## Background
A firm rents small robots to workshops and training schools, a few weeks at a time. It needs a small six-axis articulated arm with an electric two-finger hand, about 400 a year. Users change often and many are beginners, so programs drive joints past their range, and units travel between hirers.

## Goals
- Payload 2 kg at the tool flange, hand included. The hand itself lifts parts of 1 kg, up to 30 mm wide.
- Reach 621 mm from the waist axis to the wrist centre; the waist turns at least 140 degrees either way.
- Every axis reaches at least 130 degrees a second.
- The tool returns to a taught point within 0.1 mm.
- The loaded arm keeps its pose when power fails.
- A joint that overruns its range at full speed with full payload must not wreck the arm. At most one cheap part may need changing, with the arm left on its bench.
- Hirers' own tools find four air lines (0.5 MPa) and four sensor inputs on the forearm.

## Constraints
- At most 42 kg with the hand, so that two people can lift it.
- Nothing loose between base and forearm for users to snag.
- Bench: four M8 threads on 205 x 160 mm, and two 6 mm locating pins 184 mm apart, 95 mm to one side of the pattern's centre.
- Tool flange: ISO 9409-1-31.5-4-M5.
- The firm's controller has six 200 V servo channels and switched 24 V outputs. Its two cables fit MIL-DTL-26482 sockets, inserts 16-26 (power) and 20-41 (signals). Air comes by 4 mm tube.
- Dry indoor rooms, no washing down.
- Build cost at most 9,000 euros without the controller.

---

## 1. Link lengths and what each joint must hold
The shoulder axis stands 100 mm ahead of the waist. The upper arm is 250 mm, and the forearm 250 mm with its roll line 130 mm off the elbow, so elbow to wrist is 281.8 mm. At the elbow's 50 degree limit the two lie 22.5 degrees apart: √(250² + 281.8² + 2 × 250 × 281.8 × cos 22.5°) = 521.6 mm, and with the 100 mm that gives 621.6 mm.

The worst loads are the arm stretched out level, and a 1.1 kg part in the jaws with the wrist level. Link masses are estimates.

| Axis | Needs, N m | Rated / peak, N m |
|---|---|---|
| J1 waist | no gravity; 6.6 kg m² to 180°/s in 0.3 s takes 69 | 67 / 191 |
| J2 shoulder | about 50 | 67 / 191 |
| J3 elbow | about 16 | 30 / 68 |
| J4 forearm roll | 3.7, wrist bent sideways | 15 / 45 |
| J5 wrist pitch | 3.7 | 5 / 11 |
| J6 tool roll | 0.5, part 50 mm off axis | 5 / 11 |

J1 and J2 have 200 W motors: 0.637 N m × 1.5 (belt) × 101 (gear) × 0.7 = 67 N m. J3 has 100 W, J4 50 W, and J5 and J6 30 W each; the last two are limited by their gears. The upper arm's hollow neck sees about 3 MPa at J2's peak (191 N m on some 62 cm³), where A356-T6 bears some 60 in fatigue, so strength does not set its 6 mm wall.

## 2. Strain wave gears, with the motors beside them
A planetary gear with 3 arc minutes of play would move the flange by 0.5 mm at 607 mm from the shoulder, so strain wave gears are used. Each unit brings its own crossed roller bearing. To hold cost, J1 and J2 share size 25, J3 and J4 share size 17, and J5 and J6 use two forms of size 11.

A 200 W motor with brake is 110 mm long. In line with the J2 gear it would reach 186 mm from the centre plane, where the shell ends at 110 mm. So J1 to J5 have toothed belts on the fast side, where belt errors are divided by 101. J6 has room for its motor in line.

## 3. Forked joints: belt on the right, cables on the left
A one-sided joint is simpler, but its cables would run through the gear's fast shaft and have to come out whenever the belt is changed. In a fork, the gear sits in the right cheek and a hollow steel stub with a ball bearing in the left. The stubs of J2, J3 and J5 have bores of 73, 48 and 28 mm. The gear's bearing locates the link, so the ball bearing floats on the stub against a wave washer. The stub has 0.3 mm of play in its cheek, and its bearing centres it.

## 4. Five sand castings and moulded covers
Foot, shoulder frame, upper arm, elbow block and forearm fork are A356, heat treated and then milled. Milled from solid, the foot alone would start as an 11 kg block (231 x 218 x 80 mm). Die casting needs five costly dies for 400 a year and can't core the closed neck and hub. Sand cores can; they ask for draft and for milling stock at each seat.

Double-curved covers are ABS mouldings, 2.5 or 3 mm thick, which a depot can replace. One wrist cap serves both faces. Covers that curve one way (back panel, gap shield, elbow guard) are aluminium sheet and need no mould.

## 5. Catching an overrun
At 180°/s the stretched arm with its drive carries 6.63 × 3.14² / 2 = 33 J about J1. Rubber takes about 1.3 J/cm³, so it would need 25 cm³ each way. The ±160 degree range leaves 30 mm of track; filled with rubber 20 x 10 mm in section, that is 6 cm³. So a 16 mm pin meets a small buffer on the 10 x 10 mm stem of an unhardened S355 T. The stem bends: 355 × 10 × 10² / 4 = 89 N m, over 0.44 rad, takes 39 J. Two M4 screws release the T with the arm in place.

J2 and J3 have room for rubber. J2's buffers, 18 x 48 x 20 mm, take 22.5 J each against an estimated 22 J. J3's strips take 9.4 and 7.5 J against about 7 J. J2's margin and the rear strip's lie within the error of an estimate, and no sum here counts the motor's push: J2's peak adds 191 N m × 10/70 = 27 J over half a squeeze. The controller must cut the torque at first touch, and the rubber be sized again from weighed links. Squeezed by about half, the front strip gives 5 mm at 65 mm from the elbow, which is 4.4 degrees. A rolled forearm's edge stands 88 mm off the roll line, and the arm's drum has a radius of 82 mm. From a stop at 170.3 degrees the gap would be 250 × sin 174.7° + 130 - 88 - 82 = -17 mm, and the covers could crack. So the head's front lip stops J3 at 163.3 degrees, which leaves 250 × sin 167.7° + 130 - 88 - 82 = 13 mm.

J4 and J5 have plain metal stops, steel against cast lugs, that hold their drives' peak torque (J4's lug sees 45,000 / 37 / 22 = 55 MPa and yields at some 165; J5's bends at some 15, and its round pin only marks it), and J6 has none. That saves room and cost in the forearm, and it is a weak spot.

## 6. Getting cables through five moving joints
An outside hose loses because users snag it. The harness is loose strands in a braid, tied on both sides of each joint.

- J1: a spindle carries it down into the foot, where it winds as a flat spiral in a 136 mm chamber.
- J2 and J3: open loops through the stubs.
- J4: it twists over 275 mm; 160° / 0.275 m = 580°/m, where the air tubes bear 600. Those 3% rest on an estimated length: it must be measured, and J4's range cut if it is short.
- J5: one slack turn round an acetal drum.

An earth wire reaches every link up to the wrist. Cells on a junction board keep the encoders' turn counts while a unit travels unplugged. Air and signals end in a recess at the forearm's left tip, and a coiled lead runs from there to the hand.

## 7. The hand
One pinion of 4.5 mm radius drives two racks. The gear motor's 0.5 N m gives 0.5 / 0.0045 / 2 = 56 N a jaw, about 44 N after friction. With rubber pads at a friction of 0.6, two jaws hold 53 N, five times the weight of 1.1 kg. Each jaw travels 17 mm.

## Making
- Sand cast, T6, milled, painted: the five castings.
- Injection moulded: the ABS covers.
- Milled from bar: wrist housing and hand body in 6061, waist stopper in S355, stop block, racks and jaws in C45.
- Turned: gear carriers, stubs and tool flange in C45; waist spindle in 6061; guide tubes and wrist drum in acetal.
- Laser cut, some bent: motor plates, brackets, connector plate, sheet covers; buffers from rubber sheet.
- Bought: motors, gears, bearings, pulleys, belts, sockets, unions, hand motor.

## Assembly and service
1. Fit guide tube and waist stopper to the foot; build the J1 drive into the shoulder frame and set it on; push the waist spindle up from below and hang it on its screw.
2. Hold the upper arm between the cheeks, bolt in the J2 gear, then bearing, stub, stop block and belt. Join the elbow block in the same way.
3. Fit the J4 drive, the forearm, and the wrist with the J5 and J6 drives.
4. Fit board and connector plate, thread and tie the harness, close the covers, add the hand.

A 4 mm gauge pin sets the origins of J1 to J5; the flange's pin hole sets J6. Changing the belt of J1 or J4 means drawing the harness out of that shaft; at J1 the spindle's screw comes out too.

## Check against the brief
- Payload 2 kg: met, every axis holds it on rated torque; J2 (about 50 of 67 N m) and J5 (3.7 of 5 N m) are the tightest.
- Parts: met, 1.1 kg and 34 mm.
- Reach: met, 621 mm. Waist: met, 160 degrees either way.
- Speed: the slowest axis, J2, is set for 150°/s. Motors turn at up to 5,560 of 6,000 rpm; torque above their rated 3,000 rpm is to be tested.
- Return within 0.1 mm: to be tested; estimate 0.04 mm.
- Pose without power: J1, J2, J3 and J5 have brakes. J4 and J6 rely on gear friction: to be tested, and one that creeps needs a motor with a brake, and at J6 a longer bay for it.
- Overrun: J1 to J3 to be tested, once the rubber is sized again and the controller cuts the torque in time, and gear and origin are checked after any crash. Missed at J4 and J5, whose gears can ratchet at full speed; J6 is limited by the controller alone. J4 and J5 must get rubber at their stops, sized by their energy at full speed, which takes some range. J6 would wind up the coiled lead, whose screwed plug must give way to one that holds while the lead stretches in normal work, but lets go from any side before it tears.
- Tool services: met, four air lines and four inputs.
- Mass: about 38 kg by estimate, against 42: the first arm must be weighed.
- Nothing loose up to the forearm: met. Harness life is to be tested; near the ends of J1 it flexes on an estimated 12 to 15 mm radius, where 19 is usual. That bundle carries 200 V and the earth: its path in the foot must change until it bends on 19 mm, as limits at the 140 degrees asked would hardly widen it.
- Bench, flange, sockets, air tube: met, with bolt holes on 205 x 160 mm, 6 mm pin holes 184 mm apart and 95 mm off centre, four M5 on 31.5 mm, inserts 16-26 and 20-41, and 4 mm unions.
- Controller: its six channels suit the six motors. The hand's motor needs its 24 V reversed, and the brakes' switches must bear 75 V; the firm has yet to say whether its outputs do both. If not, the arm needs drivers of its own.
- Dry rooms: met; the covers have no seals.
- Cost: not costed; quotes must be added up against the 9,000 euros before release. Shared gear sizes, sand castings, sheet covers and two motors without brakes serve it.

## Ends of travel that beginners will find
The model that follows doesn't yet have the rubber of J2 and J3 sized from weighed links, the new stops of J4 and J5, the plug at J6 or the gentler waist bend. All of them hold up the release.

design.py (build123d, millimetres) builds the pieces and their assembly, and ends with product, the parts list, where each made piece names the folder of its shop programs. Its other words: bodies: what moves as one, the first standing still; joins: how the copies of a body hold; joints: a tree, each at 0 in the pose drawn; stops: copies that meet at the end of a range; couples: gears, screws, belts and cables; order: each copy with the way it comes from, and how far; show: about six seconds of the product at work; stands: false if it is held, hung or bolted down; mounted: what a wall, door or bench holds; yearly: how many are made in a year; spec: the ratings, loads, sizes and flows of such a product; drives: what moves each axis; tools: tool points with their payload; harnesses: wires and cables with their ends, holds and runs, cut to length. Part 1 of 4:

FILE: design.py
"""Six-axis arm, 2 kg class, 621 mm reach, with an electric two-finger hand.

Each link has its own frame: X forward, Y to the robot's left, Z up, origin on the axis that carries it.
The belts of J2, J3 and J5 run on the right side, the harness on the left.
"""
import functools
import math
from collections import namedtuple

from build123d import *


# ---------------------------------------------------------------- axes
SHOULDER_X, SHOULDER_Z, UPPER_ARM, ELBOW_OFFSET, FOREARM, WRIST = 100, 350, 250, 130, 250, 85
POSE = dict(J1=8, J2=46, J3=51, J4=-35, J5=41, J6=-75)
RANGE = dict(J1=(-160, 160), J2=(-45, 135), J3=(50, 163), J4=(-160, 160), J5=(-120, 120), J6=(-200, 200))
# These are the controller's limits. J1 to J5 have stops just past them; J6 goes more than a turn, and has none.
# With J6 at 0 the hand's gland lies on the side of its socket, so that the lead is wound no further one way than the other.

# ---------------------------------------------------------------- general
DRAFT, STOCK, LEAD_IN, PLAY, N7 = 1, 2, 0.5, 0.04, 0.03  # N7: what a bearing's seat lies under its size
PITCH = {2.5: 0.45, 3: 0.5, 4: 0.7, 5: 0.8, 6: 1, 8: 0.75}  # M8 has the fine pitch of sockets and unions
CLEAR = {2.5: 2.9, 3: 3.4, 4: 4.5, 5: 5.5, 6: 6.6, 8: 9}
COVER_WALL, SHELL_WALL, SEAM = 2.5, 3, 0.3
CORNER_R, ROOT_R = 1.5, 0.6  # inside the mouldings: where two walls meet, and at the roots of ribs
NOTCH_LEAN = 3  # the flanks of a notch in a moulding's rim, on which the halves of the mould shut
BOSS_D, INSERT_D, INSERT_L = 8.5, 4, 4
TIGHT, H7 = 0.02, 0.02  # what a hole lies under a pin that is pressed in, and the play of a locating fit
STOP_PINS = dict(J1=(16, 40), J2=(16, 80), J5=(6, 20))
STOP_R, TRACK_HALF = 70, 10  # the pins of J1 and J2 run in cast tracks that end in rubber buffers
Buffer = namedtuple("Buffer", "name w h t")
J1_BUFFER, J2_BUFFER = Buffer("Stop buffer", 20, 10, 10), Buffer("Shoulder buffer", 18, 48, 20)
J3_BUFFER, GUARD_BUFFER = Buffer("Elbow buffer", 8, 90, 10), Buffer("Guard buffer", 8, 60, 12)  # at the front and the rear end of J3
# Origins: a gauge pin through two reamed holes locks J1, J2, J4 and J5 at 0 and J3 at 90. J6 is set by the tool flange's pin hole.
GAUGE_D, GAUGE_DEPTH = 4, 6
FIXTURE_D = 6.6  # holes by which a casting is screwed to its milling fixture

# ---------------------------------------------------------------- foot
FOOT_L, FOOT_W, FOOT_H, FOOT_R, FOOT_WALL, FOOT_DRAFT = 176, 212, 80, 14, 9, 1.5
BOLT_X, BOLT_Y, LUG_X, LUG_Y, LUG_H, SOLE_RELIEF = 102.5, 80, (48, 115), (63, 109), 12.5, 2
FOOT_PINS, FOOT_PIN_D = [(-92, 95), (92, 95)], 6  # H7, for the bench's two locating pins
WASHERS = {3: (3.2, 7, 0.5), 4: (4.3, 9, 0.8), 8: (8.4, 16, 1.6)}  # ISO 7089: bore, outside, thickness
BENCH_SCREW_L, BENCH_GRIP = 25, LUG_H + WASHERS[8][2]
BOX_X, BOX_W, BOX_H, BOX_WALL = -116, 114, 76, 12  # connector box at the rear
WELL_R, PLATE_Z, BOTTOM_T = 59, 4, 1.52
PANEL_Z, PANEL_SIZE, PANEL_T, PANEL_WINDOW = 39, (104, 68), 3.04, (84, 50)
Socket = namedtuple("Socket", "insert at flange pitch rear front rings")  # MIL-DTL-26482 box receptacles; rings: circle, contacts
MAIN_SOCKETS = {"Power socket": Socket("16-26", (-22, 7.5), 31, 24.6, 23.8, 25.4, [(17, 16), (10.2, 8), (3.4, 2)]),
                "Signal socket": Socket("20-41", (22, 7.5), 36.5, 29.4, 30.1, 31.8, [(22.6, 20), (15, 13), (7.8, 7), (0, 1)])}
BASE_UNIONS = [(x, -17) for x in (-24, -8, 8, 24)]
PANEL_EARTH, EARTH_LAND = (-1.5, 18), (10, 0.2)  # a bare, milled land on the inside of the connector plate
FOOT_MOUNTS, J1_GAUGE = {"foot": ((-2, -76, 26), 8), "sockets": ((-82, -4, 44), -90)}, (75, 50)  # seat and heading of each tie mount
FOOT_EARTHS, FOOT_EARTH_Z = {"supply": (-68, 58), "strap": (-40, 86), "foot": (44, -86)}, 34
SPIRAL_AT, SPIRAL_R, SPIRAL_WALL, SPIRAL_GATE = (8, 0), 68, 5, (136, 210)  # the smooth chamber in which the harness winds and unwinds with J1
SPINDLE_D, SPINDLE_BORE, SPINDLE_Z, SPINDLE_DISC, SPINDLE_SCREW = 24.8, 21, (34, 141), 56, (6, 30, 133)  # the size, length and height of a screw threaded to its head
SPIRAL_ROOT, SPIRAL_HEADING = (20, -110), -40  # where the harness is tied under the spindle, and its turn off the radius there
TRACK_Z, STOP_Z = 63.5, 84  # the pin meets a buffer 0.8 degrees past the range of J1
# The buffers of J1 sit on the stem of a steel T, whose bar is let into the roof of the connector box. An overrun at speed bends the stem, and the T is then renewed.
STOPPER_X, STOPPER_T, STOPPER_BAR, STOPPER_PLAY = -103, J1_BUFFER.h, (14, 80, 4.3), 0.2
STOPPER_SCREWS, STOPPER_GRIP = [(0, -32), (0, 32)], 6  # they hold the bar down; the walls of its seat take the blow
STEM_W, STEM_END, STEM_ROOT_R, STEM_ROOM = 10, 45, 4.5, (34, 46, 4.3)  # the room lets the stem bend either way

# ---------------------------------------------------------------- shoulder
FRONT_X, REAR_X, SKIRT_Z, CHEEK_R, SLOPE, BACK_R, CHIN_R = 102, -92, 87, 82, 38, 70, 30
SHELL_RIM, SHELL_TOP, SHELL_CROWN_R, SHELL_CROWN_X, SHELL_EDGE = 63, 110, 1500, 25, 10
FRAME_IN, FRAME_OUT, FRAME_INSET, CHEEK_INSET = 64, 76, 4, 3.4  # the cheeks' rims are milled to fit the shells
FRAME_FIXTURE = {s: [(x, z + 14 * s) for x, z in ((5, 145), (68, 215), (-64, 264))] for s in (1, -1)}  # by cheek; the other has a port opposite each
FRAME_EARTH = (-18, 342)
LIFT_HOLES = [(78, 272), (78, 290)]  # M6 in each cheek for the transport brackets, over the folded arm's centre of gravity
FLOOR_Z, FLOOR_T, SHELF_Z, WEB_X, WEB_T, BEAM_Z = 98, 12, 131, 35, 8, 258
FRONT_TOP, RECESS_Z, RECESS_SIZE, RECESS_DEPTH, FRONT_SCREW = 264, 247, (102, 23), 12, (54, 99)
NAIL_SLOT, NAIL_SLOT_Z = (18, 2.5, 1), 94  # in the front panel, between its screws
BACK_T, BACK_END, CROSSBAR_R = 3.04, 78, 87  # the back panel ends this far down the slope, on a bar that clears the drum's screw heads by 3.7
BLOCK_T, BLOCK_NOSE_R, BLOCK_EARS, BLOCK_SCREWS, BLOCK_GRIP = 19, 12.5, (1, 19, 28), [(10, -20), (10, 20)], 13  # it holds the J2 pin square
CHEEK_MOUNTS, WEB_MOUNT_Z = {"port": (149, 234, -18), "cheek": (106, 258, 60)}, 180  # radius and angle from J2, and heading
BOARD_X, BOARD_Z, BOARD_SIZE, BOARD_HOLES, BOARD_T = 54, 170, (116, 104), (106, 94), 1.6
CELLS, BRAKED = [(18.5 * k, 8) for k in range(-2, 3)], (1, 2, 3, 5)  # the cells' plus ends
ENCODER_PINS = {n: ["+5V", "GND", f"SD{n}_P", f"SD{n}_N", "VBAT", "SCREEN"] for n in range(1, 7)}
DATA_PINS = [net for n in ENCODER_PINS for net in (f"SD{n}_P", f"SD{n}_N", "SCREEN")]
SUPPLY_PINS = ["+5V", "GND", "SCREEN", "+24V", "+24V", "+24V", *[f"BRAKE{n}" for n in BRAKED]]
BRAKE_PINS = [net for n in BRAKED for net in ("+24V", f"BRAKE{n}")]
Header = namedtuple("Header", "ref x pins")  # along the board's top edge, opening upward
HEADERS = {"base": Header("J1", -2, DATA_PINS + SUPPLY_PINS), "brakes": Header("J3", -40, BRAKE_PINS),
           "arm encoders": Header("J2", 30, [net for n in (3, 4, 5, 6) for net in ENCODER_PINS[n]]), "shoulder encoders": Header("J4", -26, ENCODER_PINS[1] + ENCODER_PINS[2])}

# ---------------------------------------------------------------- upper arm
DRUM_R, DRUM_HALF, ARM_WALL, SHIELD_T, SHIELD_SPAN = 80, 61, 6, 1.52, (31, 319)
NECK, NECK_HALF = [(41, 55), (20, 185), (-65, 185), (-48, 55)], 59
HEAD_R, TAIL_R, TAIL_OFFSET, HEAD_GAP, HEAD_HALF, HEAD_FACE, HEAD_WALL = 76, 72, 40, 58, 62, 70, 5
HEAD_OPEN = (-76, 98)
J2_STOP_ANGLE, TRACK_Y, TRACK_TILT, TRACK_END = 225, 11, 14, 12  # the track's ends face the pin, which meets a buffer 0.8 degrees past the range of J2
J2_POCKET, J2_BUFFER_R = (30, 2 * TRACK_END, 6.7), 69  # the milled pocket at each end leaves its buffer room to bulge
# The neck of the elbow block stops J3 on the head's two lips, through rubber strips, at 163.3 and 47 degrees.
# With the front strip squeezed by half, a rolled forearm still clears the drum by 13.
FRONT_LIP, LIP_LEAN, J3_STOP_Z, J3_SEAT_X = (72, 237.9), -7, 65.5, 22  # the milled lip and the way it faces, and the floor of the front strip's groove in the neck
GUARD_NOTCH_X, GUARD_NOTCH_Z = -29, (56, 72)  # the floor of the cast notch in the neck that the rear strip runs into
J2_GAUGE, J3_GAUGE, ARM_EARTH, HAND_HOLE_D = (74, 304), (58, 30), (8, 186), 34  # the hand hole lies over the J3 motor's plugs
SPIGOT_INSET = 3.85  # the head's rims are milled to fit the covers
GUARD_HEEL, GUARD_LEG, GUARD_FOOT, GUARD_HALF, GUARD_SCREWS = (39, 70), 42, 15, 56.5, [(9, -40), (9, 40)]
ARM_COVER_TOP, ARM_CROWN_R, ARM_COVER_EDGE = 98, 500, 6
NOTCH_AT, NOTCH_R, NOTCH_Y = (78, 140), 8, 80  # a thumb notch in each cover's edge

# ---------------------------------------------------------------- elbow block
HUB_R, HUB_HALF, APRON_R, APRON_END, ELBOW_WALL = 47, 56, 69, 147, 5
APRON_TIP_R = 6  # the apron's end is rounded to clear the J3 motor while the front strip is squeezed
APRON_WEB, ELBOW_FIXTURE = 6, [(55.3, a) for a in (50, 88, 126)]
ELBOW_NECK, NOSE_X, NOSE_R, NOSE_L, TAIL_X = (-37, 30), 48, 52, 8, -192
BARREL_HALF, BARREL_LOW, BARREL_SEAM, BARREL_BEVEL, TAIL_CORNER = 53, 79, 118, 11, 7
BARREL_ROWS = [(44, 64, 0.62), (-6, 64, 0.62), (-56, 63, 0.62), (-106, 59, 0.64), (-156, 50, 0.69), (-206, 34, 0.76)]  # x, height, fullness
TAIL_SCREWS, TAIL_SEAT, NOSE_SCREW_X = [(-172, -32), (-172, 32)], 107, 30
BRACKET_T, BRACKET_SCREWS, BARREL_MOUNT = 3.04, [(-20, -45), (-36, -45)], (-62, 28, 96)
BARREL_EARTH, TAIL_MOUNT_X = (-132, -14, 96), -156  # the tail's tie holds the harness on the axis of J4
STOP_RING, STOP_RING_T, DOG_W, DOG_H, J4_GAUGE = (66, 81), 4, 12, 13.5, 9.5  # a steel ring under all screws of the J4 gear

# ---------------------------------------------------------------- forearm
FORE_REAR, FORE_HALF, FORE_TOP, FORE_CROWN_R, TIP_R, BEVEL = -167, 85, 52, 143, 66, [(14, 85), (68, 42)]
SLOT_HALF, RAMP = 37, [(-72, 14), (-96, 54)]
COLLAR_R, COLLAR_X = 46, -200
COLLAR_WALL, COLLAR_RECESS, J4_STOP = 4.5, 3, 163  # a lug in the collar meets the stop ring's dog at this angle
J5_STOP_R, J5_LUGS, J5_LUG_Y = 30, (36, 51), 35.2  # two lugs in the left cheek meet the wrist's pin at 123 degrees
J5_GAUGE, FORK_EARTH = (-40, 12), (-74, 54, 24)
FORK_IN, FORK_OUT, FORK_HIGH, FORK_TIP_R, FORK_BOX_X, FORK_PAD = 41, 48, 38, 35, -122, 60
FORK_LUGS, LUG_HALF = [(x, y) for x in (-156, -52) for y in (-58, 58)], 11
WINDOW_X, WINDOW_Y, WINDOW_HALF = 14, (50, 81), 21
SOCKET_T, HAND_SOCKET_Y, SENSOR_SOCKET_Y, HAND_UNIONS = 1.9, 62, 75, [(y, z) for z in (14, -14) for y in (64, 75)]
TAB_X, TAB_HALF = 36, 6  # the hand's socket stands at the mouth of the recess, where fingers reach its ring

# ---------------------------------------------------------------- wrist and flange
CAP_HALF, CAP_SIDE, CAP_FIELD = 34, [(78, 44), (-15, 51), (-50, 45), (-60, 33)], (-11, 68, -24, 24)
HOUSING_X, HOUSING_HALF, HOUSING_BAY = (-56.9, 74.9), 30, (-49, 29, 21)
ADAPTER_T, WRIST_EARTH = 11, (60, -22)  # the adapter keeps the J6 hub 1 off the motor's pilot
WRIST_MOUNT, DRUM_D, DRUM_L, DRUM_BORE, DRUM_ROOT = (33.5, 17.5), 30, 7.5, 25, 15  # the harness makes one turn round a drum on the J5 stub
GEAR_PIN, GEAR_PIN_AT = (3, 8), (-13, 0)  # clocks the tool flange on the J6 output
FLANGE_D, FLANGE_T, FLANGE_CIRCLE, FLANGE_RECESS, FLANGE_FLOOR, FLANGE_PIN = 40, 13, 31.5, 20, 4, 5  # ISO 9409-1-31.5-4-M5

# ---------------------------------------------------------------- hand: Z outward from the flange, the jaws run along X
HAND_SIZE, HAND_R, HAND_BEVEL, HAND_Z, NECK_D = (70, 46), 6, 1.5, (8, 88), 42
HAND_BORE, SPIGOT_END, HAND_SCREW_Z, HAND_MOTOR_Z, LEAD_Z, LEAD_D, GLAND_THREAD = 22, 33, (28, 72), 76, 49, 3.5, 6
MODULE, PINION_TEETH, PINION_W, BACKLASH = 0.5, 18, 5, 0.05  # after friction a jaw grips with 44 N, and with 87 N at the motor's peak
RACK_X, RACK_BACK, RACK_T, WAY_R, PINION_HUB = (-6, 31), 16, 8, 2.7, (6.5, 3.7)
FINGER_X, FINGER_W, FINGER_HALF, FINGER_END, TONGUE_Y, TONGUE_W, FINGER_FOOT, GUIDE_T = 25, 14, 9, 125, 12, 6, 10, 3.04
PAD_T, PAD_Z = 1, (13, 35)  # at a friction of 0.6 the two pads hold 53 N, five times the weight of the 1.1 kg that the hand may carry

# ---------------------------------------------------------------- drives
# A gear unit's frame: Z from the input face of its flange toward the output, X toward the motor.
Gear = namedtuple("Gear", "tag d t circle count screw out_d length out_circle out_count out_pilot pilot shaft bore stub cup grams rated")
G25 = Gear("25", 110, 26, 102, 12, 4, 90, 44, 77, 12, 60, 70, 38, 29, 25, 63, 2100, 87)
G17 = Gear("17", 80, 22, 74, 8, 3, 64, 39, 54, 12, 45, 50, 25, 19, 21, 43, 1000, 31)
G11 = Gear("11", 64, 14, 56, 6, 3, 45, 32, 37, 6, 30, 22, 6, 0, 13, 28, 480, 5)
G11C = Gear("11C", 54, 12, 47, 4, 3, 36, 24, 13, 4, 0, 20, 12, 6, 8, 28, 240, 5)
WEB, PILOT_H, OUT_THREAD, G11_SPIGOT, TUBE_COLLAR = 10, 2.5, 8, 48, 3
LINER_D, LINER_BORE, LINER_NOSE, LINER_HEAD, TUBE_FLANGE_D = 18.25, 16.27, 26, 30, 61  # the J4 guide tube, drilled 41/64 inch
Motor = namedtuple("Motor", "tag size pilot circle screw flange shaft reach stator brake encoder watts grams")
M60 = Motor("60", 60, 50, 70, 4, 6, 11, 24, 58, 32, 20, 200, (620, 220, 400, 80))
M40 = Motor("40", 40, 30, 46, 3, 5, 8, 20, 62, 30, 20, 100, (350, 110, 200, 50))
M28 = Motor("28", 28, 20, 33, 2.5, 4, 6, 16, 46, 0, 18, 30, (150, 45, 90, 25))
M28B, M28L = M28._replace(tag="28B", brake=24), M28._replace(tag="28L", stator=66, watts=50, grams=(215, 65, 90, 25))
SOCKET_H = 4
Plate = namedtuple("Plate", "motor t slots screw")
PL60 = Plate(M60, 4.76, [(x, y) for x in (-16, 16) for y in (-43, 43)], 4)
PL40 = Plate(M40, 3.04, [(0, -32), (0, 32)], 4)
PL28 = Plate(M28B, 3.04, [(0, -25), (0, 25)], 3)
TENSION = 3  # travel of a motor plate in its slots
Pulley = namedtuple("Pulley", "teeth bore belt")
P60, P40B, P40, P30B, P30 = Pulley(60, 38, 9), Pulley(40, 11, 9), Pulley(40, 25, 6), Pulley(30, 8, 6), Pulley(30, 6, 6)
BELT_PITCH, PITCH_LINE, BELT_BACK, GROOVE_W, GROOVE_DEPTH, RIM_T, RIM_H, FLAT = 3, 0.38, 1.2, 1.9, 1.25, 1.5, 2, 0.5  # HTD 3M
KEYS, KEY_SUNK, KEY_END = {6: (2, 6), 8: (3, 8), 11: (4, 10), 25: (3, 8), 38: (4, 10)}, 0.6, 1.5  # DIN 6885 A, by shaft: width, length; 0.6 of it lies in the shaft
Bearing = namedtuple("Bearing", "tag bore d width grams")
B6816, B6811, B6807 = Bearing("6816", 80, 100, 10, 150), Bearing("6811", 55, 72, 9, 83), Bearing("6807", 35, 47, 7, 29)
G6, WAVE_GAP, WAVE_T, WAVE_PRESS = 0.02, 1.5, 0.5, 0.15  # a wave washer preloads each bearing; WAVE_PRESS: how far it is drawn into both faces
Cheek = namedtuple("Cheek", "bore d t spigot circle count screw play", defaults=[PLAY])  # the seat of a gear carrier or stub shaft
STUB_WALL, STUB_PLAY = 7, 0.3  # both on the diameter; a stub is centred by its bearing, not by the cheek: it is tightened last, after the joint has been swung through
C2, C3, C5 = Cheek(112, 140, 6, 6, 126, 6, 5, 0.1), Cheek(82, 104, 5, 6, 94, 6, 4), Cheek(G11_SPIGOT, 64, 4, 5, G11.circle, 6, 3)

UP, DOWN, AHEAD, BACK, LEFT, RIGHT = (0, 0, 1), (0, 0, -1), (1, 0, 0), (-1, 0, 0), (0, 1, 0), (0, -1, 0)
FLIP, CENTRE = Rot(180, 0, 0), [(0, 0)]


# ================================================================ helpers
def facing(origin, z, x=None):
    """A frame at origin whose Z looks that way."""
    return Plane(origin, x_dir=x or (LEFT if abs(z[0]) > 1e-6 else AHEAD), z_dir=z).location


def polar(r, angle, centre=(0, 0)):
    return centre[0] + r * math.cos(math.radians(angle)), centre[1] + r * math.sin(math.radians(angle))


def clock(r, angle, centre=(0, 0)):
    """A point (x, z) of the side view; the angle runs from straight up toward the front."""
    return polar(r, 90 - angle, centre)


def at_y(point, y=0):
    return point[0], y, point[1]


def ring(d, count, start=0):
    return [polar(d / 2, start + 360 * k / count) for k in range(count)]


def corners(w, h):
    return [(x, y) for x in (-w / 2, w / 2) for y in (-h / 2, h / 2)]


def side(y):
    """The side view's plane at y; it looks to the right."""
    return Plane.XZ.offset(-y)


def lean(height, angle=DRAFT):
    return height * math.tan(math.radians(angle))


def outline(points, radius=0):
    with BuildSketch() as shape:
        with BuildLine():
            Polyline(*points, close=True)
        make_face()
        if radius:
            fillet(shape.vertices(), radius)
    return shape.sketch


def panel(x0, x1, y0, y1, radius=0):
    return outline([(x0, y0), (x1, y0), (x1, y1), (x0, y1)], radius)


def disc(r, *centres):
    with BuildSketch() as shape:
        with Locations(*(centres or CENTRE)):
            Circle(r)
    return shape.sketch


def wedge(start, end, centre=(0, 0)):
    return outline([centre, *(clock(200, start + (end - start) * k / 4, centre) for k in range(5))])


def arch(r, x=0):
    """A half-round notch in a rim that lies along X; it runs out in leaning flanks."""
    right, left = polar(r, NOTCH_LEAN, (x, 0)), polar(r, 180 - NOTCH_LEAN, (x, 0))
    with BuildSketch() as shape:
        with BuildLine():
            ThreePointArc(right, (x, r), left)
            Polyline(left, polar(4, 270 - NOTCH_LEAN, left), polar(4, 270 + NOTCH_LEAN, right), right)
        make_face()
    return shape.sketch


def across(sketch, y0, y1, taper=0, mode=Mode.ADD):
    """Extrudes a side view from y0 to y1."""
    return extrude(side(y0) * sketch, abs(y1 - y0), dir=LEFT if y1 > y0 else RIGHT, taper=taper, mode=mode)


def upward(sketch, z0, z1, taper=0, mode=Mode.ADD):
    """Extrudes a plan from z0 to z1."""
    return extrude(Plane.XY.offset(z0) * sketch, abs(z1 - z0), dir=UP if z1 > z0 else DOWN, taper=taper, mode=mode)


def forward(sketch, x0, x1, taper=0, mode=Mode.ADD):
    """Extrudes a front view (y, z) from x0 to x1."""
    return extrude(Plane.YZ.offset(x0) * sketch, abs(x1 - x0), dir=AHEAD if x1 > x0 else BACK, taper=taper, mode=mode)


def parted(sketch, half, edge=0):
    """A side view drawn both ways from the parting at y = 0, with draft."""
    with BuildPart() as body:
        across(sketch, 0, half, DRAFT)
        if edge:
            fillet(body.faces().sort_by(Axis.Y)[-1].edges(), edge)
        mirror(about=Plane.XZ)
    return body.part


def sharp_edges(part):
    """The edges of a solid at which two faces meet at an angle, each with the normals of these."""
    sides = {}
    for face in part.faces():
        for edge in face.edges():
            sides.setdefault(edge, []).append(face.normal_at(edge @ 0.5))
    return {edge: normals[:2] for edge, normals in sides.items() if len(normals) > 1 and normals[0].dot(normals[1]) < 0.97}


def inside_corners(part):
    """The sharp hollow edges of a solid."""
    return ShapeList(edge for edge, (a, b) in sharp_edges(part).items() if a.dot(b) < 0.9 and part.is_inside(edge @ 0.5 + (a - b).normalized() * 0.2))


def turned(profile, mode=Mode.ADD):
    """Revolves (diameter, z) points about Z."""
    revolve(Plane.XZ * outline([(d / 2, z) for d, z in profile]), Axis.Z, mode=mode)


# A machined feature. at: its mouth, Z out of the metal; size: a diameter, or (length, width, corner radius).
Cut = namedtuple("Cut", "how at points size depth through", defaults=[False])


def tapped(at, points, d, depth, through=False):
    return Cut("tap", at, points, d, depth, through)


def drilled(at, points, d, depth, through=True):
    return Cut("drill", at, points, d, depth, through)


def reamed(at, points, d, depth, through=True):
    return Cut("ream", at, points, d, depth, through)


def seat(at, d, depth, through=False):
    """A fitting bore with a lead-in."""
    return Cut("seat", at, CENTRE, d, depth, through)


def faced(at, size, stock=STOCK + 2, points=CENTRE):
    """A milled face or pocket whose floor lies at at."""
    return Cut("pocket", at * Pos(0, 0, stock), points, size, stock)


def machine(cuts):
    """Takes the machined features off the part that is being built."""
    tools = []
    for cut in cuts:
        d, depth = cut.size, cut.depth + 0.3 * cut.through
        with BuildPart(mode=Mode.PRIVATE) as tool:
            if isinstance(d, tuple):
                upward(panel(-d[0] / 2, d[0] / 2, -d[1] / 2, d[1] / 2, d[2]), -depth, 0)
            elif cut.how == "seat":
                turned([(0, 0), (d + 2 * LEAD_IN, 0), (d, -LEAD_IN), (d, -depth), (0, -depth)])
            elif cut.how == "tap" and not cut.through:
                core, end = d - PITCH[d], depth + 3 * PITCH[d]
                turned([(0, 0.3), (d, 0.3), (d, -depth), (core, -depth), (core, -end), (0, -end - 0.18 * core)])
            else:
                upward(disc(d / 2), -depth, 0 if cut.how == "pocket" else 0.3)
        placed = [cut.at * Pos(*p) * tool.part for p in cut.points]
        if isinstance(d, tuple):
            add(placed, mode=Mode.SUBTRACT)
        else:
            tools += placed
    add(tools, mode=Mode.SUBTRACT)


# ================================================================ frames, and where the drives sit in them
F0 = Pos(0, 0, BENCH_SCREW_L - BENCH_GRIP) * Rot(0, 0, 180)  # the sole, on the bench; z = 0 is at the tips of the bench screws
F1 = F0 * Rot(0, 0, POSE["J1"])
F2 = F1 * Pos(SHOULDER_X, 0, SHOULDER_Z) * Rot(0, POSE["J2"], 0)
F3 = F2 * Pos(0, 0, UPPER_ARM) * Rot(0, POSE["J3"] - 90, 0)
F4 = F3 * Pos(FOREARM, 0, ELBOW_OFFSET) * Rot(POSE["J4"], 0, 0)
F5 = F4 * Rot(0, POSE["J5"], 0)
F6 = F5 * Rot(POSE["J6"], 0, 0) * facing((WRIST, 0, 0), AHEAD, RIGHT)

J2_AT, J3_AT = (SHOULDER_X, SHOULDER_Z), (0, UPPER_ARM)
TAIL_AT = clock(TAIL_OFFSET, 225, J3_AT)
BELT_SPAN = dict(J1=54.7, J2=128.6, J3=76.4, J4=38.7, J5=96)  # for belts of 261, 408, 258, 183 and 282
J2_MOTOR_ANGLE, J3_MOTOR_ANGLE, J4_MOTOR_ANGLE = 242, 249, 231
J1_GEAR = facing((0, 0, FLOOR_Z), DOWN, BACK)
J2_GEAR = facing(at_y(J2_AT, C2.spigot - FRAME_OUT), LEFT, at_y(clock(1, J2_MOTOR_ANGLE)))
J3_GEAR = facing(at_y(J3_AT, C3.spigot - HEAD_FACE), LEFT, at_y(clock(1, J3_MOTOR_ANGLE)))
BULKHEAD_X, BULKHEAD_T = NOSE_X - G17.t - G17.screw, C3.t + C3.spigot
J4_BELT = facing((BULKHEAD_X, 0, ELBOW_OFFSET), AHEAD, (0, *polar(1, J4_MOTOR_ANGLE)))
J4_RING = facing((BULKHEAD_X + G17.t, 0, ELBOW_OFFSET), AHEAD, DOWN)
J4_GEAR = J4_RING * Pos(0, 0, -G17.t) * Rot(0, 0, 180 / G17.count)
J5_GEAR = facing((0, -FORK_OUT - G11.t, 0), LEFT, BACK)
J6_GEAR = facing((WRIST - FLANGE_T - G11C.length, 0, 0), AHEAD)
J2_OUT, J3_OUT = facing((0, J2_GEAR.position.Y, 0), LEFT), facing((0, J3_GEAR.position.Y, 0), LEFT)
J4_OUT, J6_OUT = facing((BULKHEAD_X - FOREARM, 0, 0), AHEAD), Pos(0, 0, -FLANGE_T - G11C.length)
J1_MOTOR = facing((-BELT_SPAN["J1"], 0, SHELF_Z + PL60.t), DOWN, BACK)
J2_MOTOR = J2_GEAR * Pos(BELT_SPAN["J2"], 0, -C2.spigot) * FLIP
J3_MOTOR = facing(at_y(clock(BELT_SPAN["J3"], J3_MOTOR_ANGLE, J3_AT), -HEAD_FACE), RIGHT, BACK)
J4_MOTOR = facing((BULKHEAD_X - BULKHEAD_T - M28.reach - 2, *polar(BELT_SPAN["J4"], J4_MOTOR_ANGLE, (0, ELBOW_OFFSET))), AHEAD, DOWN)
J5_MOTOR = facing((-BELT_SPAN["J5"], -FORK_PAD, 0), RIGHT)
J6_MOTOR = J6_GEAR * Pos(0, 0, -ADAPTER_T)
J2_CHEEK = facing(at_y(J2_AT, FRAME_OUT), LEFT, UP)
J2_STUB, J2_BLOCK = J2_CHEEK * Rot(0, 0, J2_STOP_ANGLE - 180 / C2.count), J2_CHEEK * Rot(0, 0, J2_STOP_ANGLE) * Pos(STOP_R, 0)
J3_STUB = facing(at_y(J3_AT, HEAD_FACE), LEFT, at_y(clock(1, 5)))
J5_STUB = facing((0, FORK_OUT, 0), LEFT, UP)


def output_cuts(gear, at, web=WEB):
    """Pilot recess and screw holes in the web that a gear's output is bolted to."""
    face = at * Pos(0, 0, gear.length) * FLIP
    return {"output pilot": seat(face, gear.out_pilot, PILOT_H + 0.5),
            "output screws": drilled(face, ring(gear.out_circle, gear.out_count), CLEAR[gear.screw], web)}


def tube_screws(gear):
    return ring(gear.bore + 10, 2)


def web_faces(gear, at):
    return {"output face": faced(at * Pos(0, 0, gear.length) * FLIP, gear.out_d + 3),
            "output screw seats": faced(at * Pos(0, 0, gear.length + WEB), gear.out_circle + 2 * gear.screw + 2)}


def cheek_cuts(name, cheek, at, t):
    return {name + " bore": seat(at, cheek.bore, t, True), name + " screws": tapped(at, ring(cheek.circle, cheek.count), cheek.screw, t, True)}


def gauge_hole(at, through=0):
    return reamed(at, CENTRE, GAUGE_D, through or GAUGE_DEPTH, bool(through))


def earth_hole(at, points=CENTRE):
    return tapped(at, points, 4, 8)


def motor_window(motor, at, depth, run_out=0):
    """The cored opening that a motor and its sockets go in by; run_out: how much further it goes along X."""
    half = motor.size / 2 + 1.5
    extrude(at * Pos(0, 0, STOCK + 1) * panel(-half, half + run_out, -half, half + SOCKET_H, 4), -depth - STOCK - 1, mode=Mode.SUBTRACT)


# ================================================================ foot
DECK_Z = FLOOR_Z - G25.length - WEB
SPIRAL_TOP = DECK_Z - STOCK - 1
PANEL_AT = facing((BOX_X, 0, PANEL_Z), BACK, RIGHT)
BOLTS, STOPPER_AT = corners(2 * BOLT_X, 2 * BOLT_Y), Pos(STOPPER_X, 0, FOOT_H - STOPPER_T)
BOTTOM_SCREWS = corners(FOOT_L - 2 * FOOT_WALL - 14, FOOT_W - 2 * FOOT_WALL - 14)
FOOT_CUTS = {
    "sole": faced(facing((0, 0, 0), DOWN), (2 * LUG_X[1] + 30, FOOT_W + 30, 10)),
    "side reliefs": faced(facing((0, 0, SOLE_RELIEF), DOWN), (2 * LUG_X[0] + FOOT_R, 36, 10), SOLE_RELIEF, [(0, s * (FOOT_W - 6) / 2) for s in (1, -1)]),
    "end reliefs": faced(facing((0, 0, SOLE_RELIEF), DOWN), (64, 2 * LUG_Y[0], 10), SOLE_RELIEF, [(-100, 0), (100, 0)]),
    "locating holes": reamed(facing((0, 0, 0), DOWN), FOOT_PINS, FOOT_PIN_D, 8, False),
    "bottom plate seats": faced(facing((0, 0, PLATE_Z), DOWN), (FOOT_L - 2 * FOOT_WALL + 2, FOOT_W - 2 * FOOT_WALL + 2, 10), PLATE_Z),
    "bottom plate screws": tapped(facing((0, 0, PLATE_Z), DOWN), BOTTOM_SCREWS, 3, 8),
    **web_faces(G25, J1_GEAR), **output_cuts(G25, J1_GEAR),
    "guide tube seat": seat(facing((0, 0, DECK_Z), DOWN), G25.bore, WEB - PILOT_H, True),
    "guide tube screws": tapped(facing((0, 0, DECK_Z), DOWN), tube_screws(G25), 3, WEB - PILOT_H - 0.5, True),
    "spiral chamber": faced(facing((*SPIRAL_AT, SPIRAL_TOP), DOWN), 2 * SPIRAL_R, SPIRAL_TOP - PLATE_Z),
    **{f"{name} tie mount screw": tapped(facing(at, DOWN, (*polar(1, heading), 0)), CENTRE, 3, 7) for name, (at, heading) in FOOT_MOUNTS.items()},
    "earth screw": earth_hole(facing((0, 0, FOOT_EARTH_Z), DOWN), [(x, -y) for x, y in FOOT_EARTHS.values()]),
    "earth seats": faced(facing((0, 0, FOOT_EARTH_Z), DOWN), 16, points=[(x, -y) for x, y in FOOT_EARTHS.values()]),
    "bolt seats": faced(Pos(0, 0, LUG_H), 20, 2, BOLTS),
    "bolt holes": drilled(facing((0, 0, 0), DOWN), BOLTS, CLEAR[8], LUG_H),
    "stem room": faced(STOPPER_AT, STEM_ROOM, STOPPER_T + STOCK, [(STEM_ROOM[0] / 2, 0)]),
    "stopper seat": faced(STOPPER_AT, (STOPPER_BAR[0] + STOPPER_PLAY, STOPPER_BAR[1] + STOPPER_PLAY, STOPPER_BAR[2]), BOX_H + STOCK - STOPPER_AT.position.Z),
    "stopper screws": tapped(STOPPER_AT, STOPPER_SCREWS, 4, STOPPER_AT.position.Z - BOX_H + BOX_WALL, True),
    "J1 gauge hole": gauge_hole(Pos(*J1_GAUGE, FOOT_H)),
    "connector face": faced(PANEL_AT, (BOX_W + 2, BOX_H + 30, 10), 6),
    "connector plate screws": tapped(PANEL_AT, corners(PANEL_SIZE[0] - 11, PANEL_SIZE[1] - 11), 3, 6.5),
}


def foot_plan(inset=0):
    return panel(inset - FOOT_L / 2, FOOT_L / 2 - inset, inset - FOOT_W / 2, FOOT_W / 2 - inset, FOOT_R - inset / 2)


@functools.cache
def foot_outside():
    with BuildPart() as foot:
        upward(foot_plan(), -STOCK, FOOT_H, FOOT_DRAFT)
        fillet(foot.faces().sort_by(Axis.Z)[-1].edges(), 3)
        upward(panel(BOX_X - 2 * STOCK, 0, -BOX_W / 2, BOX_W / 2, 5), -STOCK, BOX_H, FOOT_DRAFT)
        for u, v in corners(2, 2):
            with BuildPart() as lug:
                upward(panel(*sorted(u * x for x in LUG_X), *sorted(v * y for y in LUG_Y), FOOT_R), -STOCK, LUG_H + 1.5, 3)
                fillet(lug.faces().sort_by(Axis.Z)[-1].edges(), 1.5)
        fillet(inside_corners(foot.part).filter_by_position(Axis.Z, 0, LUG_H + 3), 3)
        with BuildPart(mode=Mode.SUBTRACT) as well:
            upward(disc(WELL_R), FOOT_H, DECK_Z + WEB + STOCK, 3)
            fillet(well.faces().sort_by(Axis.Z)[0].edges(), 4)
        upward(disc(STOP_R + TRACK_HALF), FOOT_H, TRACK_Z + STOCK, DRAFT, Mode.SUBTRACT)
    return foot.part


@functools.cache
def foot_casting():
    with BuildPart() as room:
        upward(foot_plan(FOOT_WALL), -STOCK, FOOT_H - FOOT_WALL, FOOT_DRAFT)
        fillet(room.faces().sort_by(Axis.Z)[-1].edges(), 3)
        upward(panel(BOX_X + BOX_WALL, 0, FOOT_WALL - BOX_W / 2, BOX_W / 2 - FOOT_WALL, 5), -STOCK, BOX_H - BOX_WALL, FOOT_DRAFT)
        upward(disc(WELL_R + FOOT_WALL - 1), FOOT_H, DECK_Z - STOCK, 2, Mode.SUBTRACT)
        upward(disc(STOP_R + TRACK_HALF + FOOT_WALL - 1), FOOT_H, TRACK_Z - FOOT_WALL + 3, 2, Mode.SUBTRACT)
        for x, y in BOTTOM_SCREWS:
            upward(outline([polar(30, a, (x + math.copysign(9, x), y + math.copysign(9, y))) for a in range(0, 360, 90)]), FOOT_H, PLATE_Z - STOCK, DRAFT, Mode.SUBTRACT)
        upward(disc(SPIRAL_R + SPIRAL_WALL, SPIRAL_AT) + panel(0, FOOT_L, -44, 44), FOOT_H, PLATE_Z + 1, mode=Mode.SUBTRACT)
        upward(disc(SPIRAL_R - STOCK, SPIRAL_AT), 0, DECK_Z - STOCK)
        upward(disc(SPIRAL_R + SPIRAL_WALL + 1, SPIRAL_AT) & wedge(*SPIRAL_GATE, SPIRAL_AT), 0, FOOT_MOUNTS["foot"][0][2] + 2)
        for (x, y, z), _ in FOOT_MOUNTS.values():
            upward(disc(9, (x, y)), FOOT_H, z, DRAFT, Mode.SUBTRACT)
        for x, y in FOOT_EARTHS.values():  # each on a rib of the nearest wall
            rib = panel(x - 5, x + 5, *sorted((y, 1.3 * y))) if abs(y) > abs(x) else panel(*sorted((x, 1.3 * x)), y - 5, y + 5)
            upward(disc(7, (x, y)) + rib, FOOT_H, FOOT_EARTH_Z - STOCK, mode=Mode.SUBTRACT)
        w, h = PANEL_WINDOW
        forward(panel(-w / 2, w / 2, PANEL_Z - h / 2, PANEL_Z + h / 2, 5), BOX_X - 10, BOX_X + BOX_WALL + 6)
    with BuildPart() as foot:
        add(foot_outside())
        add(room.part, mode=Mode.SUBTRACT)
    return foot.part


def make_foot():
    with BuildPart() as foot:
        add(foot_casting())
        machine(FOOT_CUTS.values())
    return foot.part


def make_bottom_plate():
    with BuildPart() as plate:
        with BuildSketch():
            add(foot_plan(FOOT_WALL))
            add(panel(BOX_X + BOX_WALL + 1.5, 0, FOOT_WALL + 1.5 - BOX_W / 2, BOX_W / 2 - FOOT_WALL - 1.5, 5))
            add(disc(CLEAR[3] / 2, *BOTTOM_SCREWS), mode=Mode.SUBTRACT)
        extrude(amount=BOTTOM_T)
    return plate.part


PANEL_CUTS = {
    "socket screws": tapped(Pos(0, 0, PANEL_T), [(s.at[0] + u, s.at[1] + v) for s in MAIN_SOCKETS.values() for u, v in corners(s.pitch, s.pitch)], 2.5, PANEL_T, True),
    "unions": tapped(Pos(0, 0, PANEL_T), BASE_UNIONS, 8, PANEL_T, True),
}
PANEL_LAND = Pos(*PANEL_EARTH, EARTH_LAND[1]) * FLIP
PANEL_EARTH_CUTS = {"earth land": faced(PANEL_LAND, *EARTH_LAND), "earth screw": tapped(PANEL_LAND, CENTRE, 4, PANEL_T - EARTH_LAND[1], True)}


def connector_plan():
    with BuildSketch() as plan:
        RectangleRounded(*PANEL_SIZE, 4)
        add(disc(CLEAR[3] / 2, *FOOT_CUTS["connector plate screws"].points), mode=Mode.SUBTRACT)
        add([disc(s.rear / 2 + 0.2, s.at) for s in MAIN_SOCKETS.values()], mode=Mode.SUBTRACT)
    return plan.sketch


def make_connector_plate():
    with BuildPart() as plate:
        upward(connector_plan(), 0, PANEL_T)
        machine([*PANEL_CUTS.values(), *PANEL_EARTH_CUTS.values()])
    return plate.part


# ================================================================ shoulder
def on_slope(run, inset=0):
    """The point of the sloping back that lies run below its tangent with the cheek's circle."""
    return clock(run, -90 - SLOPE, clock(CHEEK_R - inset, -SLOPE, J2_AT))


def back_corner(inset):
    return on_slope((on_slope(0, inset)[0] - REAR_X - inset) / math.cos(math.radians(SLOPE)), inset)


def shoulder_view(inset, low):
    r, front = CHEEK_R - inset, FRONT_X - inset
    chin = (front, SHOULDER_Z - math.sqrt(r ** 2 - (front - SHOULDER_X) ** 2))
    with BuildSketch() as view:
        with BuildLine():
            Polyline(on_slope(0, inset), back_corner(inset), (REAR_X + inset, low), (front, low), chin)
            ThreePointArc(chin, clock(r, 90, J2_AT), on_slope(0, inset))
        make_face()
        fillet(view.vertices().sort_by_distance((*back_corner(inset), 0))[0], BACK_R - inset)
        fillet(view.vertices().sort_by_distance((*chin, 0))[0], CHIN_R + inset)
    return view.sketch


@functools.cache
def shell_skin(inset=0):
    """The left shoulder shell as a solid; with an inset, the room inside it."""
    with BuildPart() as skin:
        across(shoulder_view(inset, SKIRT_Z - 30), SHELL_RIM, SHELL_TOP + 1, DRAFT)
        with BuildSketch():
            with Locations((SHELL_CROWN_X, SHELL_TOP - SHELL_CROWN_R)):
                Circle(SHELL_CROWN_R - inset)
        extrude(amount=2 * SHOULDER_Z, mode=Mode.INTERSECT)
        fillet([e for e in skin.faces().sort_by(Axis.Y)[-1].edges() if e.center().Z > SKIRT_Z], SHELL_EDGE - inset)
        split(bisect_by=Plane((0, SHELL_RIM, SKIRT_Z + inset), z_dir=(0, -lean(1), 1)))
        if inset:
            fillet([e for e in skin.faces().sort_by(Axis.Z)[0].edges() if e.center().Y > SHELL_RIM + 1], CORNER_R)
    return skin.part


SLOPE_OUT = at_y(clock(1, -SLOPE))
SHELL_SCREW_Y = (FRAME_IN + FRAME_OUT) / 2
SHELL_SCREW_Z, SHELL_SCREW_RUN = (125, 250), (12, 76)  # at the back and on the slope


def shell_screws(inset, hands):
    """Frames and points of the shells' screws, inset from the outline."""
    return [(facing((REAR_X + inset, 0, 0), BACK), [(s * SHELL_SCREW_Y, -z) for s in hands for z in SHELL_SCREW_Z]),
            (facing(at_y(on_slope(0, inset)), SLOPE_OUT), [(s * SHELL_SCREW_Y, run) for s in hands for run in SHELL_SCREW_RUN])]


def shell_holes(hand):
    return [drilled(at, points, CLEAR[3], SHELL_WALL + 0.2) for at, points in shell_screws(0, [hand])]

def make_shoulder_shell_left():
    with BuildPart() as shell:
        add(shell_skin())
        add(shell_skin(SHELL_WALL), mode=Mode.SUBTRACT)
        machine(shell_holes(1))
    return shell.part


def make_shoulder_shell_right():
    with BuildPart() as shell:
        mirror(make_shoulder_shell_left(), about=Plane.XZ)
    return shell.part


SILL_X, SILL_Z, BEAM_X = FRONT_X - FRAME_INSET, SKIRT_Z + FRAME_INSET, FRONT_X - RECESS_DEPTH - COVER_WALL
CHEEK_T, CHEEK_PORT = FRAME_OUT - FRAME_IN, (10, 222)  # the harness leaves the frame here
BOARD_AT = facing((BOARD_X, 0, BOARD_Z), AHEAD)
SPINDLE_SEAT, SPINDLE_BOSS = facing((SPINDLE_BORE / 2 + SPINDLE_SCREW[1], 0, SPINDLE_SCREW[2]), AHEAD), 3  # the screw's tip ends flush with the spindle's bore
FRAME_CUTS = {
    "left cheek": faced(facing((45, FRAME_OUT, 260), LEFT), (300, 370, 10)),
    "right cheek": faced(facing((45, -FRAME_OUT, 260), RIGHT), (300, 370, 10)),
    **cheek_cuts("stub", C2, J2_STUB, CHEEK_T),
    **cheek_cuts("carrier", C2, J2_GEAR * Pos(0, 0, -C2.spigot) * FLIP, CHEEK_T),
    "J2 plate screws": tapped(J2_MOTOR, PL60.slots, PL60.screw, CHEEK_T, True),
    **{f"{name} tie mount screw": tapped(facing(at_y(clock(r, angle, J2_AT), FRAME_OUT), LEFT, at_y(clock(1, heading))), CENTRE, 3, 7)
       for name, (r, angle, heading) in CHEEK_MOUNTS.items()},
    "J2 stop pin": reamed(J2_BLOCK, CENTRE, STOP_PINS["J2"][0] + H7, CHEEK_T),
    "stop block screws": tapped(J2_BLOCK, BLOCK_SCREWS, 6, CHEEK_T, True),
    "J2 gauge hole": gauge_hole(J2_CHEEK * Pos(*polar(*J2_GAUGE)), CHEEK_T),
    "earth screw": earth_hole(facing(at_y(FRAME_EARTH, FRAME_OUT), LEFT)),
    "left transport screws": tapped(J2_CHEEK, [polar(r, a) for r, a in LIFT_HOLES], 6, CHEEK_T, True),
    "right transport screws": tapped(facing(at_y(J2_AT, -FRAME_OUT), RIGHT, UP), [polar(r, -a) for r, a in LIFT_HOLES], 6, CHEEK_T, True),
    "gear face": faced(J1_GEAR, G25.d + 4),
    "gear pilot": seat(J1_GEAR, G25.pilot, FLOOR_T, True),
    "gear screws": tapped(J1_GEAR, ring(G25.circle, G25.count), G25.screw, FLOOR_T + 3, True),
    "shelves": faced(facing((-BELT_SPAN["J1"] + 34, 0, SHELF_Z + 11), BACK), (2 * FRAME_IN - 4, 22, 10), 72),
    "J1 plate screws": tapped(J1_MOTOR * Pos(0, 0, PL60.t) * FLIP, PL60.slots, PL60.screw, WEB, True),
    "J1 stop pin": reamed(facing((STOP_R, 0, STOP_Z), DOWN), CENTRE, STOP_PINS["J1"][0] - TIGHT, FLOOR_Z + FLOOR_T - STOP_Z),
    "J1 gauge hole": gauge_hole(facing((*J1_GAUGE, FLOOR_Z - STOCK), DOWN), FLOOR_T + STOCK),
    "front panel screws": tapped(facing((SILL_X, 0, FRONT_SCREW[1]), AHEAD), [(-FRONT_SCREW[0], 0), (FRONT_SCREW[0], 0)], 3, 6),
    "recess screws": tapped(facing((BEAM_X, 0, RECESS_Z + 3), AHEAD), [(-36, 0), (36, 0)], 3, 7),
    "board seats": faced(BOARD_AT, 16, points=corners(*BOARD_HOLES)),
    "board screws": tapped(BOARD_AT, corners(*BOARD_HOLES), 3, 8),
    "web tie mount screw": tapped(facing((WEB_X + WEB_T, 0, WEB_MOUNT_Z), AHEAD, UP), CENTRE, 3, WEB_T, True),
    "spindle screw seat": faced(SPINDLE_SEAT, 22),
    "spindle screw": tapped(SPINDLE_SEAT, CENTRE, SPINDLE_SCREW[0], SPINDLE_SEAT.position.X - WEB_X + SPINDLE_BOSS, True),
    "back panel low screws": tapped(facing((REAR_X + FRAME_INSET, 0, FRONT_SCREW[1]), BACK), [(-45, 0), (45, 0)], 3, 6.5),
    "back panel top screws": tapped(facing(at_y(on_slope(BACK_END + 10, FRAME_INSET)), SLOPE_OUT), [(-45, 0), (45, 0)], 3, 6.5),
    "shell back screws": tapped(*shell_screws(CHEEK_INSET, (1, -1))[0], 3, 6.5),
    "shell slope screws": tapped(*shell_screws(CHEEK_INSET, (1, -1))[1], 3, 6.5),
}
FRAME_FIXTURE_CUTS = [drilled(facing((0, s * FRAME_OUT, 0), (0, s, 0), UP), [(z, s * x) for x, z in points], FIXTURE_D, CHEEK_T) for s, points in FRAME_FIXTURE.items()]


def cheek_view(stock=0):
    """Its two lower corners are rounded, to clear those of the shell."""
    with BuildSketch() as view:
        add(shoulder_view(CHEEK_INSET - stock, SKIRT_Z + CHEEK_INSET - stock))
        fillet(view.vertices().group_by(Axis.Y)[0], CORNER_R + stock)
    return view.sketch


@functools.cache
def frame_casting():
    rear, top, motor_x = REAR_X + FRAME_INSET, FLOOR_Z + FLOOR_T, -BELT_SPAN["J1"]
    with BuildPart() as frame:
        with BuildSketch(mode=Mode.PRIVATE) as members:
            add(outline([(rear, SILL_Z), (rear + 12, SILL_Z), (rear + 16, FLOOR_Z - STOCK), (SILL_X - 18, FLOOR_Z - STOCK), (SILL_X - 13, SILL_Z), (SILL_X, SILL_Z),
                         (SILL_X, top), (WEB_X + WEB_T, top), (WEB_X + WEB_T, BEAM_Z - WEB_T), (BEAM_X - 11, BEAM_Z - WEB_T), (BEAM_X - 11, RECESS_Z - 4),
                         (BEAM_X, RECESS_Z - 4), (BEAM_X, BEAM_Z), (WEB_X, BEAM_Z), (WEB_X, top), (rear, top)], 3))
            add(outline([on_slope(BACK_END, FRAME_INSET), on_slope(BACK_END + 17, FRAME_INSET), on_slope(BACK_END + 14, 17),
                         clock(CROSSBAR_R, 266, J2_AT), clock(CROSSBAR_R, 271, J2_AT)], 2))
        across(shoulder_view(FRAME_INSET, SILL_Z), -FRAME_IN, FRAME_IN)
        with BuildPart(mode=Mode.SUBTRACT) as room:
            across(panel(-SHOULDER_Z, SHOULDER_Z, 0, 2 * SHOULDER_Z) - members.sketch, -FRAME_IN, FRAME_IN)
            fillet([e for face in room.faces() for wire in face.inner_wires() for e in wire.edges()], 2.5)
        for s in (1, -1):
            across(cheek_view(STOCK), s * FRAME_IN, s * (FRAME_OUT + STOCK), DRAFT)
            across(panel(motor_x - 26, motor_x + 26, SHELF_Z - WEB, SHELF_Z + STOCK, 3), s * 36, s * FRAME_IN)
            across(disc(9, *FRAME_FIXTURE[-s]), s * FRAME_IN, s * SHELL_TOP, mode=Mode.SUBTRACT)
        forward(disc(5.5, *[(y, BOARD_Z + z) for y, z in corners(*BOARD_HOLES)]), WEB_X + 1, BOARD_X + STOCK)
        forward(disc(7, (0, SPINDLE_SCREW[2])), WEB_X, WEB_X - SPINDLE_BOSS, 10)
        upward(panel(G25.d / 2 + 2.5, SILL_X - 8, -17, 17, 6), STOP_Z, FLOOR_Z)
        forward(panel(-42, 42, 226, BEAM_Z - WEB_T - 4, 8), WEB_X - 1, WEB_X + WEB_T + 1, mode=Mode.SUBTRACT)
        upward(disc(G25.pilot / 2 - STOCK), SILL_Z, top + 1, mode=Mode.SUBTRACT)
        across(disc(C2.bore / 2 - STOCK, J2_AT), -SHELL_TOP, SHELL_TOP, mode=Mode.SUBTRACT)
        across(disc(21, CHEEK_PORT), FRAME_IN, SHELL_TOP, mode=Mode.SUBTRACT)
        across(panel(-70, -22, 155, 232, 14), -SHELL_TOP, SHELL_TOP, mode=Mode.SUBTRACT)
        motor_window(M60, J2_MOTOR, CHEEK_T)
    return frame.part


def make_shoulder_frame():
    with BuildPart() as frame:
        add(frame_casting())
        for s in (1, -1):
            across(cheek_view(2 * STOCK) - cheek_view(), s * SHELL_RIM, s * SHELL_TOP, mode=Mode.SUBTRACT)
        machine([*FRAME_CUTS.values(), *FRAME_FIXTURE_CUTS])
    return frame.part


def front_recess(grow=0):
    """The finger recess of the front panel; grown by a wall, its back."""
    w, h = RECESS_SIZE[0] / 2 + grow, RECESS_SIZE[1] / 2 + grow
    with BuildPart() as recess:
        forward(panel(-w, w, RECESS_Z - h, RECESS_Z + h, 4 + grow), FRONT_X, FRONT_X - RECESS_DEPTH - grow, 6)
        fillet(recess.faces().sort_by(Axis.X)[0].edges(), 1.5 + grow)
    return recess.part


def nail_slot():
    w, h, depth = NAIL_SLOT
    with BuildPart() as slot:
        forward(panel(-w / 2, w / 2, NAIL_SLOT_Z - h / 2, NAIL_SLOT_Z + h / 2, 1), FRONT_X, FRONT_X - depth, 6)
    return slot.part


def make_front_panel():
    half, low, high = SHELL_RIM - 0.6, FRAME_CUTS["front panel screws"], FRAME_CUTS["recess screws"]
    with BuildPart() as cover:
        forward(panel(-half, half, SKIRT_Z, FRONT_TOP, 2), FRONT_X, FRONT_X - COVER_WALL, DRAFT)
        add(front_recess(COVER_WALL))
        fillet(inside_corners(cover.part), CORNER_R)
        for y, _ in low.points:
            forward(disc(4, (y, FRONT_SCREW[1])), FRONT_X - COVER_WALL, SILL_X, 3)
            forward(panel(y - 0.9, y + 0.9, FLOOR_Z + FLOOR_T + 4, RECESS_Z - 20), FRONT_X - COVER_WALL, FRONT_X - 8, DRAFT)  # rib
        fillet(inside_corners(cover.part), ROOT_R)
        add([front_recess(), nail_slot()], mode=Mode.SUBTRACT)
        machine(drilled(Pos(t, 0, 0) * c.at, c.points, CLEAR[3], t) for c, t in ((low, FRAME_INSET), (high, COVER_WALL)))
    return cover.part


def make_back_panel():
    half, inset = SHELL_RIM - 0.6, FRAME_INSET - BACK_T
    with BuildPart() as cover:
        with BuildSketch(mode=Mode.PRIVATE) as view:
            add(outline([(REAR_X + inset, SKIRT_Z), (REAR_X + FRAME_INSET, SKIRT_Z), back_corner(FRAME_INSET),
                         on_slope(BACK_END, FRAME_INSET), on_slope(BACK_END, inset), back_corner(inset)]))
            for depth in (inset, FRAME_INSET):
                fillet(view.vertices().sort_by_distance((*back_corner(depth), 0))[0], BACK_R - depth)
        across(view.sketch, -half, half)
        machine(drilled(c.at * Pos(0, 0, BACK_T), c.points, 3.6, BACK_T) for c in (FRAME_CUTS["back panel low screws"], FRAME_CUTS["back panel top screws"]))
    return cover.part


# ================================================================ upper arm
def head_view(inset=0):
    """The egg-shaped head: the elbow's circle, the tail's, and their tangents."""
    turn = math.degrees(math.asin((HEAD_R - TAIL_R) / TAIL_OFFSET))
    head = [clock(HEAD_R - inset, a, J3_AT) for a in (315 - turn, 45, 135 + turn)]
    tail = [clock(TAIL_R - inset, a, TAIL_AT) for a in (135 + turn, 225, 315 - turn)]
    with BuildSketch() as view:
        with BuildLine():
            ThreePointArc(*head)
            Line(head[-1], tail[0])
            ThreePointArc(*tail)
            Line(tail[-1], head[0])
        make_face()
    return view.sketch


ARM_RIM, ARM_SCREW_Y, HEAD_PORT = HEAD_HALF + SEAM, 66.5, clock(88, 215, J3_AT)
ARM_SCREWS = [(HEAD_R, 135, J3_AT), (TAIL_R, 225, TAIL_AT), (HEAD_R, 315, J3_AT)]


def on_lip(back, out):
    """A point of the side view, from the heel of the elbow guard."""
    return clock(GUARD_HEEL[1] + out, 315, clock(GUARD_HEEL[0] + back, 225, J3_AT))


def on_track(s, out, past=0):
    """A point of the side view at the front (s = 1) or rear (s = -1) end of the J2 pin's track: out along the end's radius, and past it."""
    return clock(past, -s * TRACK_TILT, clock(out, s * (90 - TRACK_TILT)))


# The elbow guard shuts the back of the head. Its foot lies along X on a flat of the head's lip, and its leg lies on the lip's end and reaches to the elbow's hub.
GUARD_SEAT = facing(at_y(on_lip(0, 0)), at_y(clock(1, 315)), at_y(clock(1, 225)))
GUARD_AT = GUARD_SEAT * Pos(0, 0, SHIELD_T) * Rot(-90, 0, 0)


def arm_screws(inset):
    return [facing(at_y(clock(r - inset, a, centre)), at_y(clock(1, a))) for r, a, centre in ARM_SCREWS]


ARM_CUTS = {
    **web_faces(G25, J2_OUT), **output_cuts(G25, J2_OUT),
    "bearing face": faced(facing((0, DRUM_HALF, 0), LEFT), B6816.d + 24),
    "bearing seat": seat(facing((0, DRUM_HALF, 0), LEFT), B6816.d - N7, B6816.width),
    "left cheek": faced(facing((-14, HEAD_FACE, 236), LEFT), (200, 200, 10)),
    "right cheek": faced(facing((-14, -HEAD_FACE, 236), RIGHT), (200, 200, 10)),
    **cheek_cuts("stub", C3, J3_STUB, HEAD_FACE - HEAD_GAP),
    **cheek_cuts("carrier", C3, J3_GEAR * Pos(0, 0, -C3.spigot) * FLIP, HEAD_FACE - HEAD_GAP),
    "J3 plate screws": tapped(J3_MOTOR, PL40.slots, PL40.screw, HEAD_FACE - HEAD_GAP, True),
    "cheek tie mount screw": tapped(facing(at_y(clock(62, 215, J3_AT), HEAD_FACE), LEFT, at_y(clock(1, 35))), CENTRE, 3, 7),
    "front lip": faced(facing(at_y(FRONT_LIP), at_y(clock(1, LIP_LEAN)), at_y(clock(1, LIP_LEAN + 90))), (32, 2 * HEAD_GAP, 10)),
    "rear lip": faced(facing(at_y(on_lip(SHIELD_T, -5)), at_y(clock(1, 45))), (GUARD_BUFFER.h + 6, 30, 10)),
    **{f"{end} buffer seat": faced(facing(at_y(on_track(s, STOP_R), TRACK_Y), LEFT, at_y(on_track(s, 1))), J2_POCKET, J2_BUFFER.h + 3) for end, s in (("front", 1), ("rear", -1))},
    "J2 gauge hole": gauge_hole(facing(at_y(clock(*J2_GAUGE), DRUM_HALF - 1), LEFT)),
    "J3 gauge hole": gauge_hole(facing(at_y(clock(*J3_GAUGE, J3_AT), HEAD_FACE), LEFT), HEAD_FACE - HEAD_GAP),
    "earth screw": earth_hole(facing(at_y(ARM_EARTH, HEAD_FACE), LEFT)),
    "guard seat": faced(GUARD_SEAT, (30, 2 * HEAD_GAP, 5.1), 3, [(11, 0)]),
    "guard screws": tapped(GUARD_SEAT, GUARD_SCREWS, 3, 8, True),
    "shield low screw": tapped(facing((0, 0, -DRUM_R), DOWN), CENTRE, 3, ARM_WALL, True),
    "shield rear screw": tapped(facing((-DRUM_R, 0, 0), BACK), CENTRE, 3, ARM_WALL, True),
    **{f"cover screws {k}": tapped(at, [(ARM_SCREW_Y, 0), (-ARM_SCREW_Y, 0)], 3, 6.5) for k, at in enumerate(arm_screws(SPIGOT_INSET), 1)},
}


def stop_track(wall=0):
    """The rebate round the lower half of the drum; with a wall, the metal behind it."""
    far, end = 2 * DRUM_R, TRACK_END - STOCK + 2 * wall
    front, rear = ([on_track(s, TRACK_HALF, end), on_track(s, far, end), (s * far, -far)] for s in (1, -1))
    return outline(rear + front[::-1]) - disc(STOP_R - TRACK_HALF - lean(DRUM_HALF - TRACK_Y) - wall)
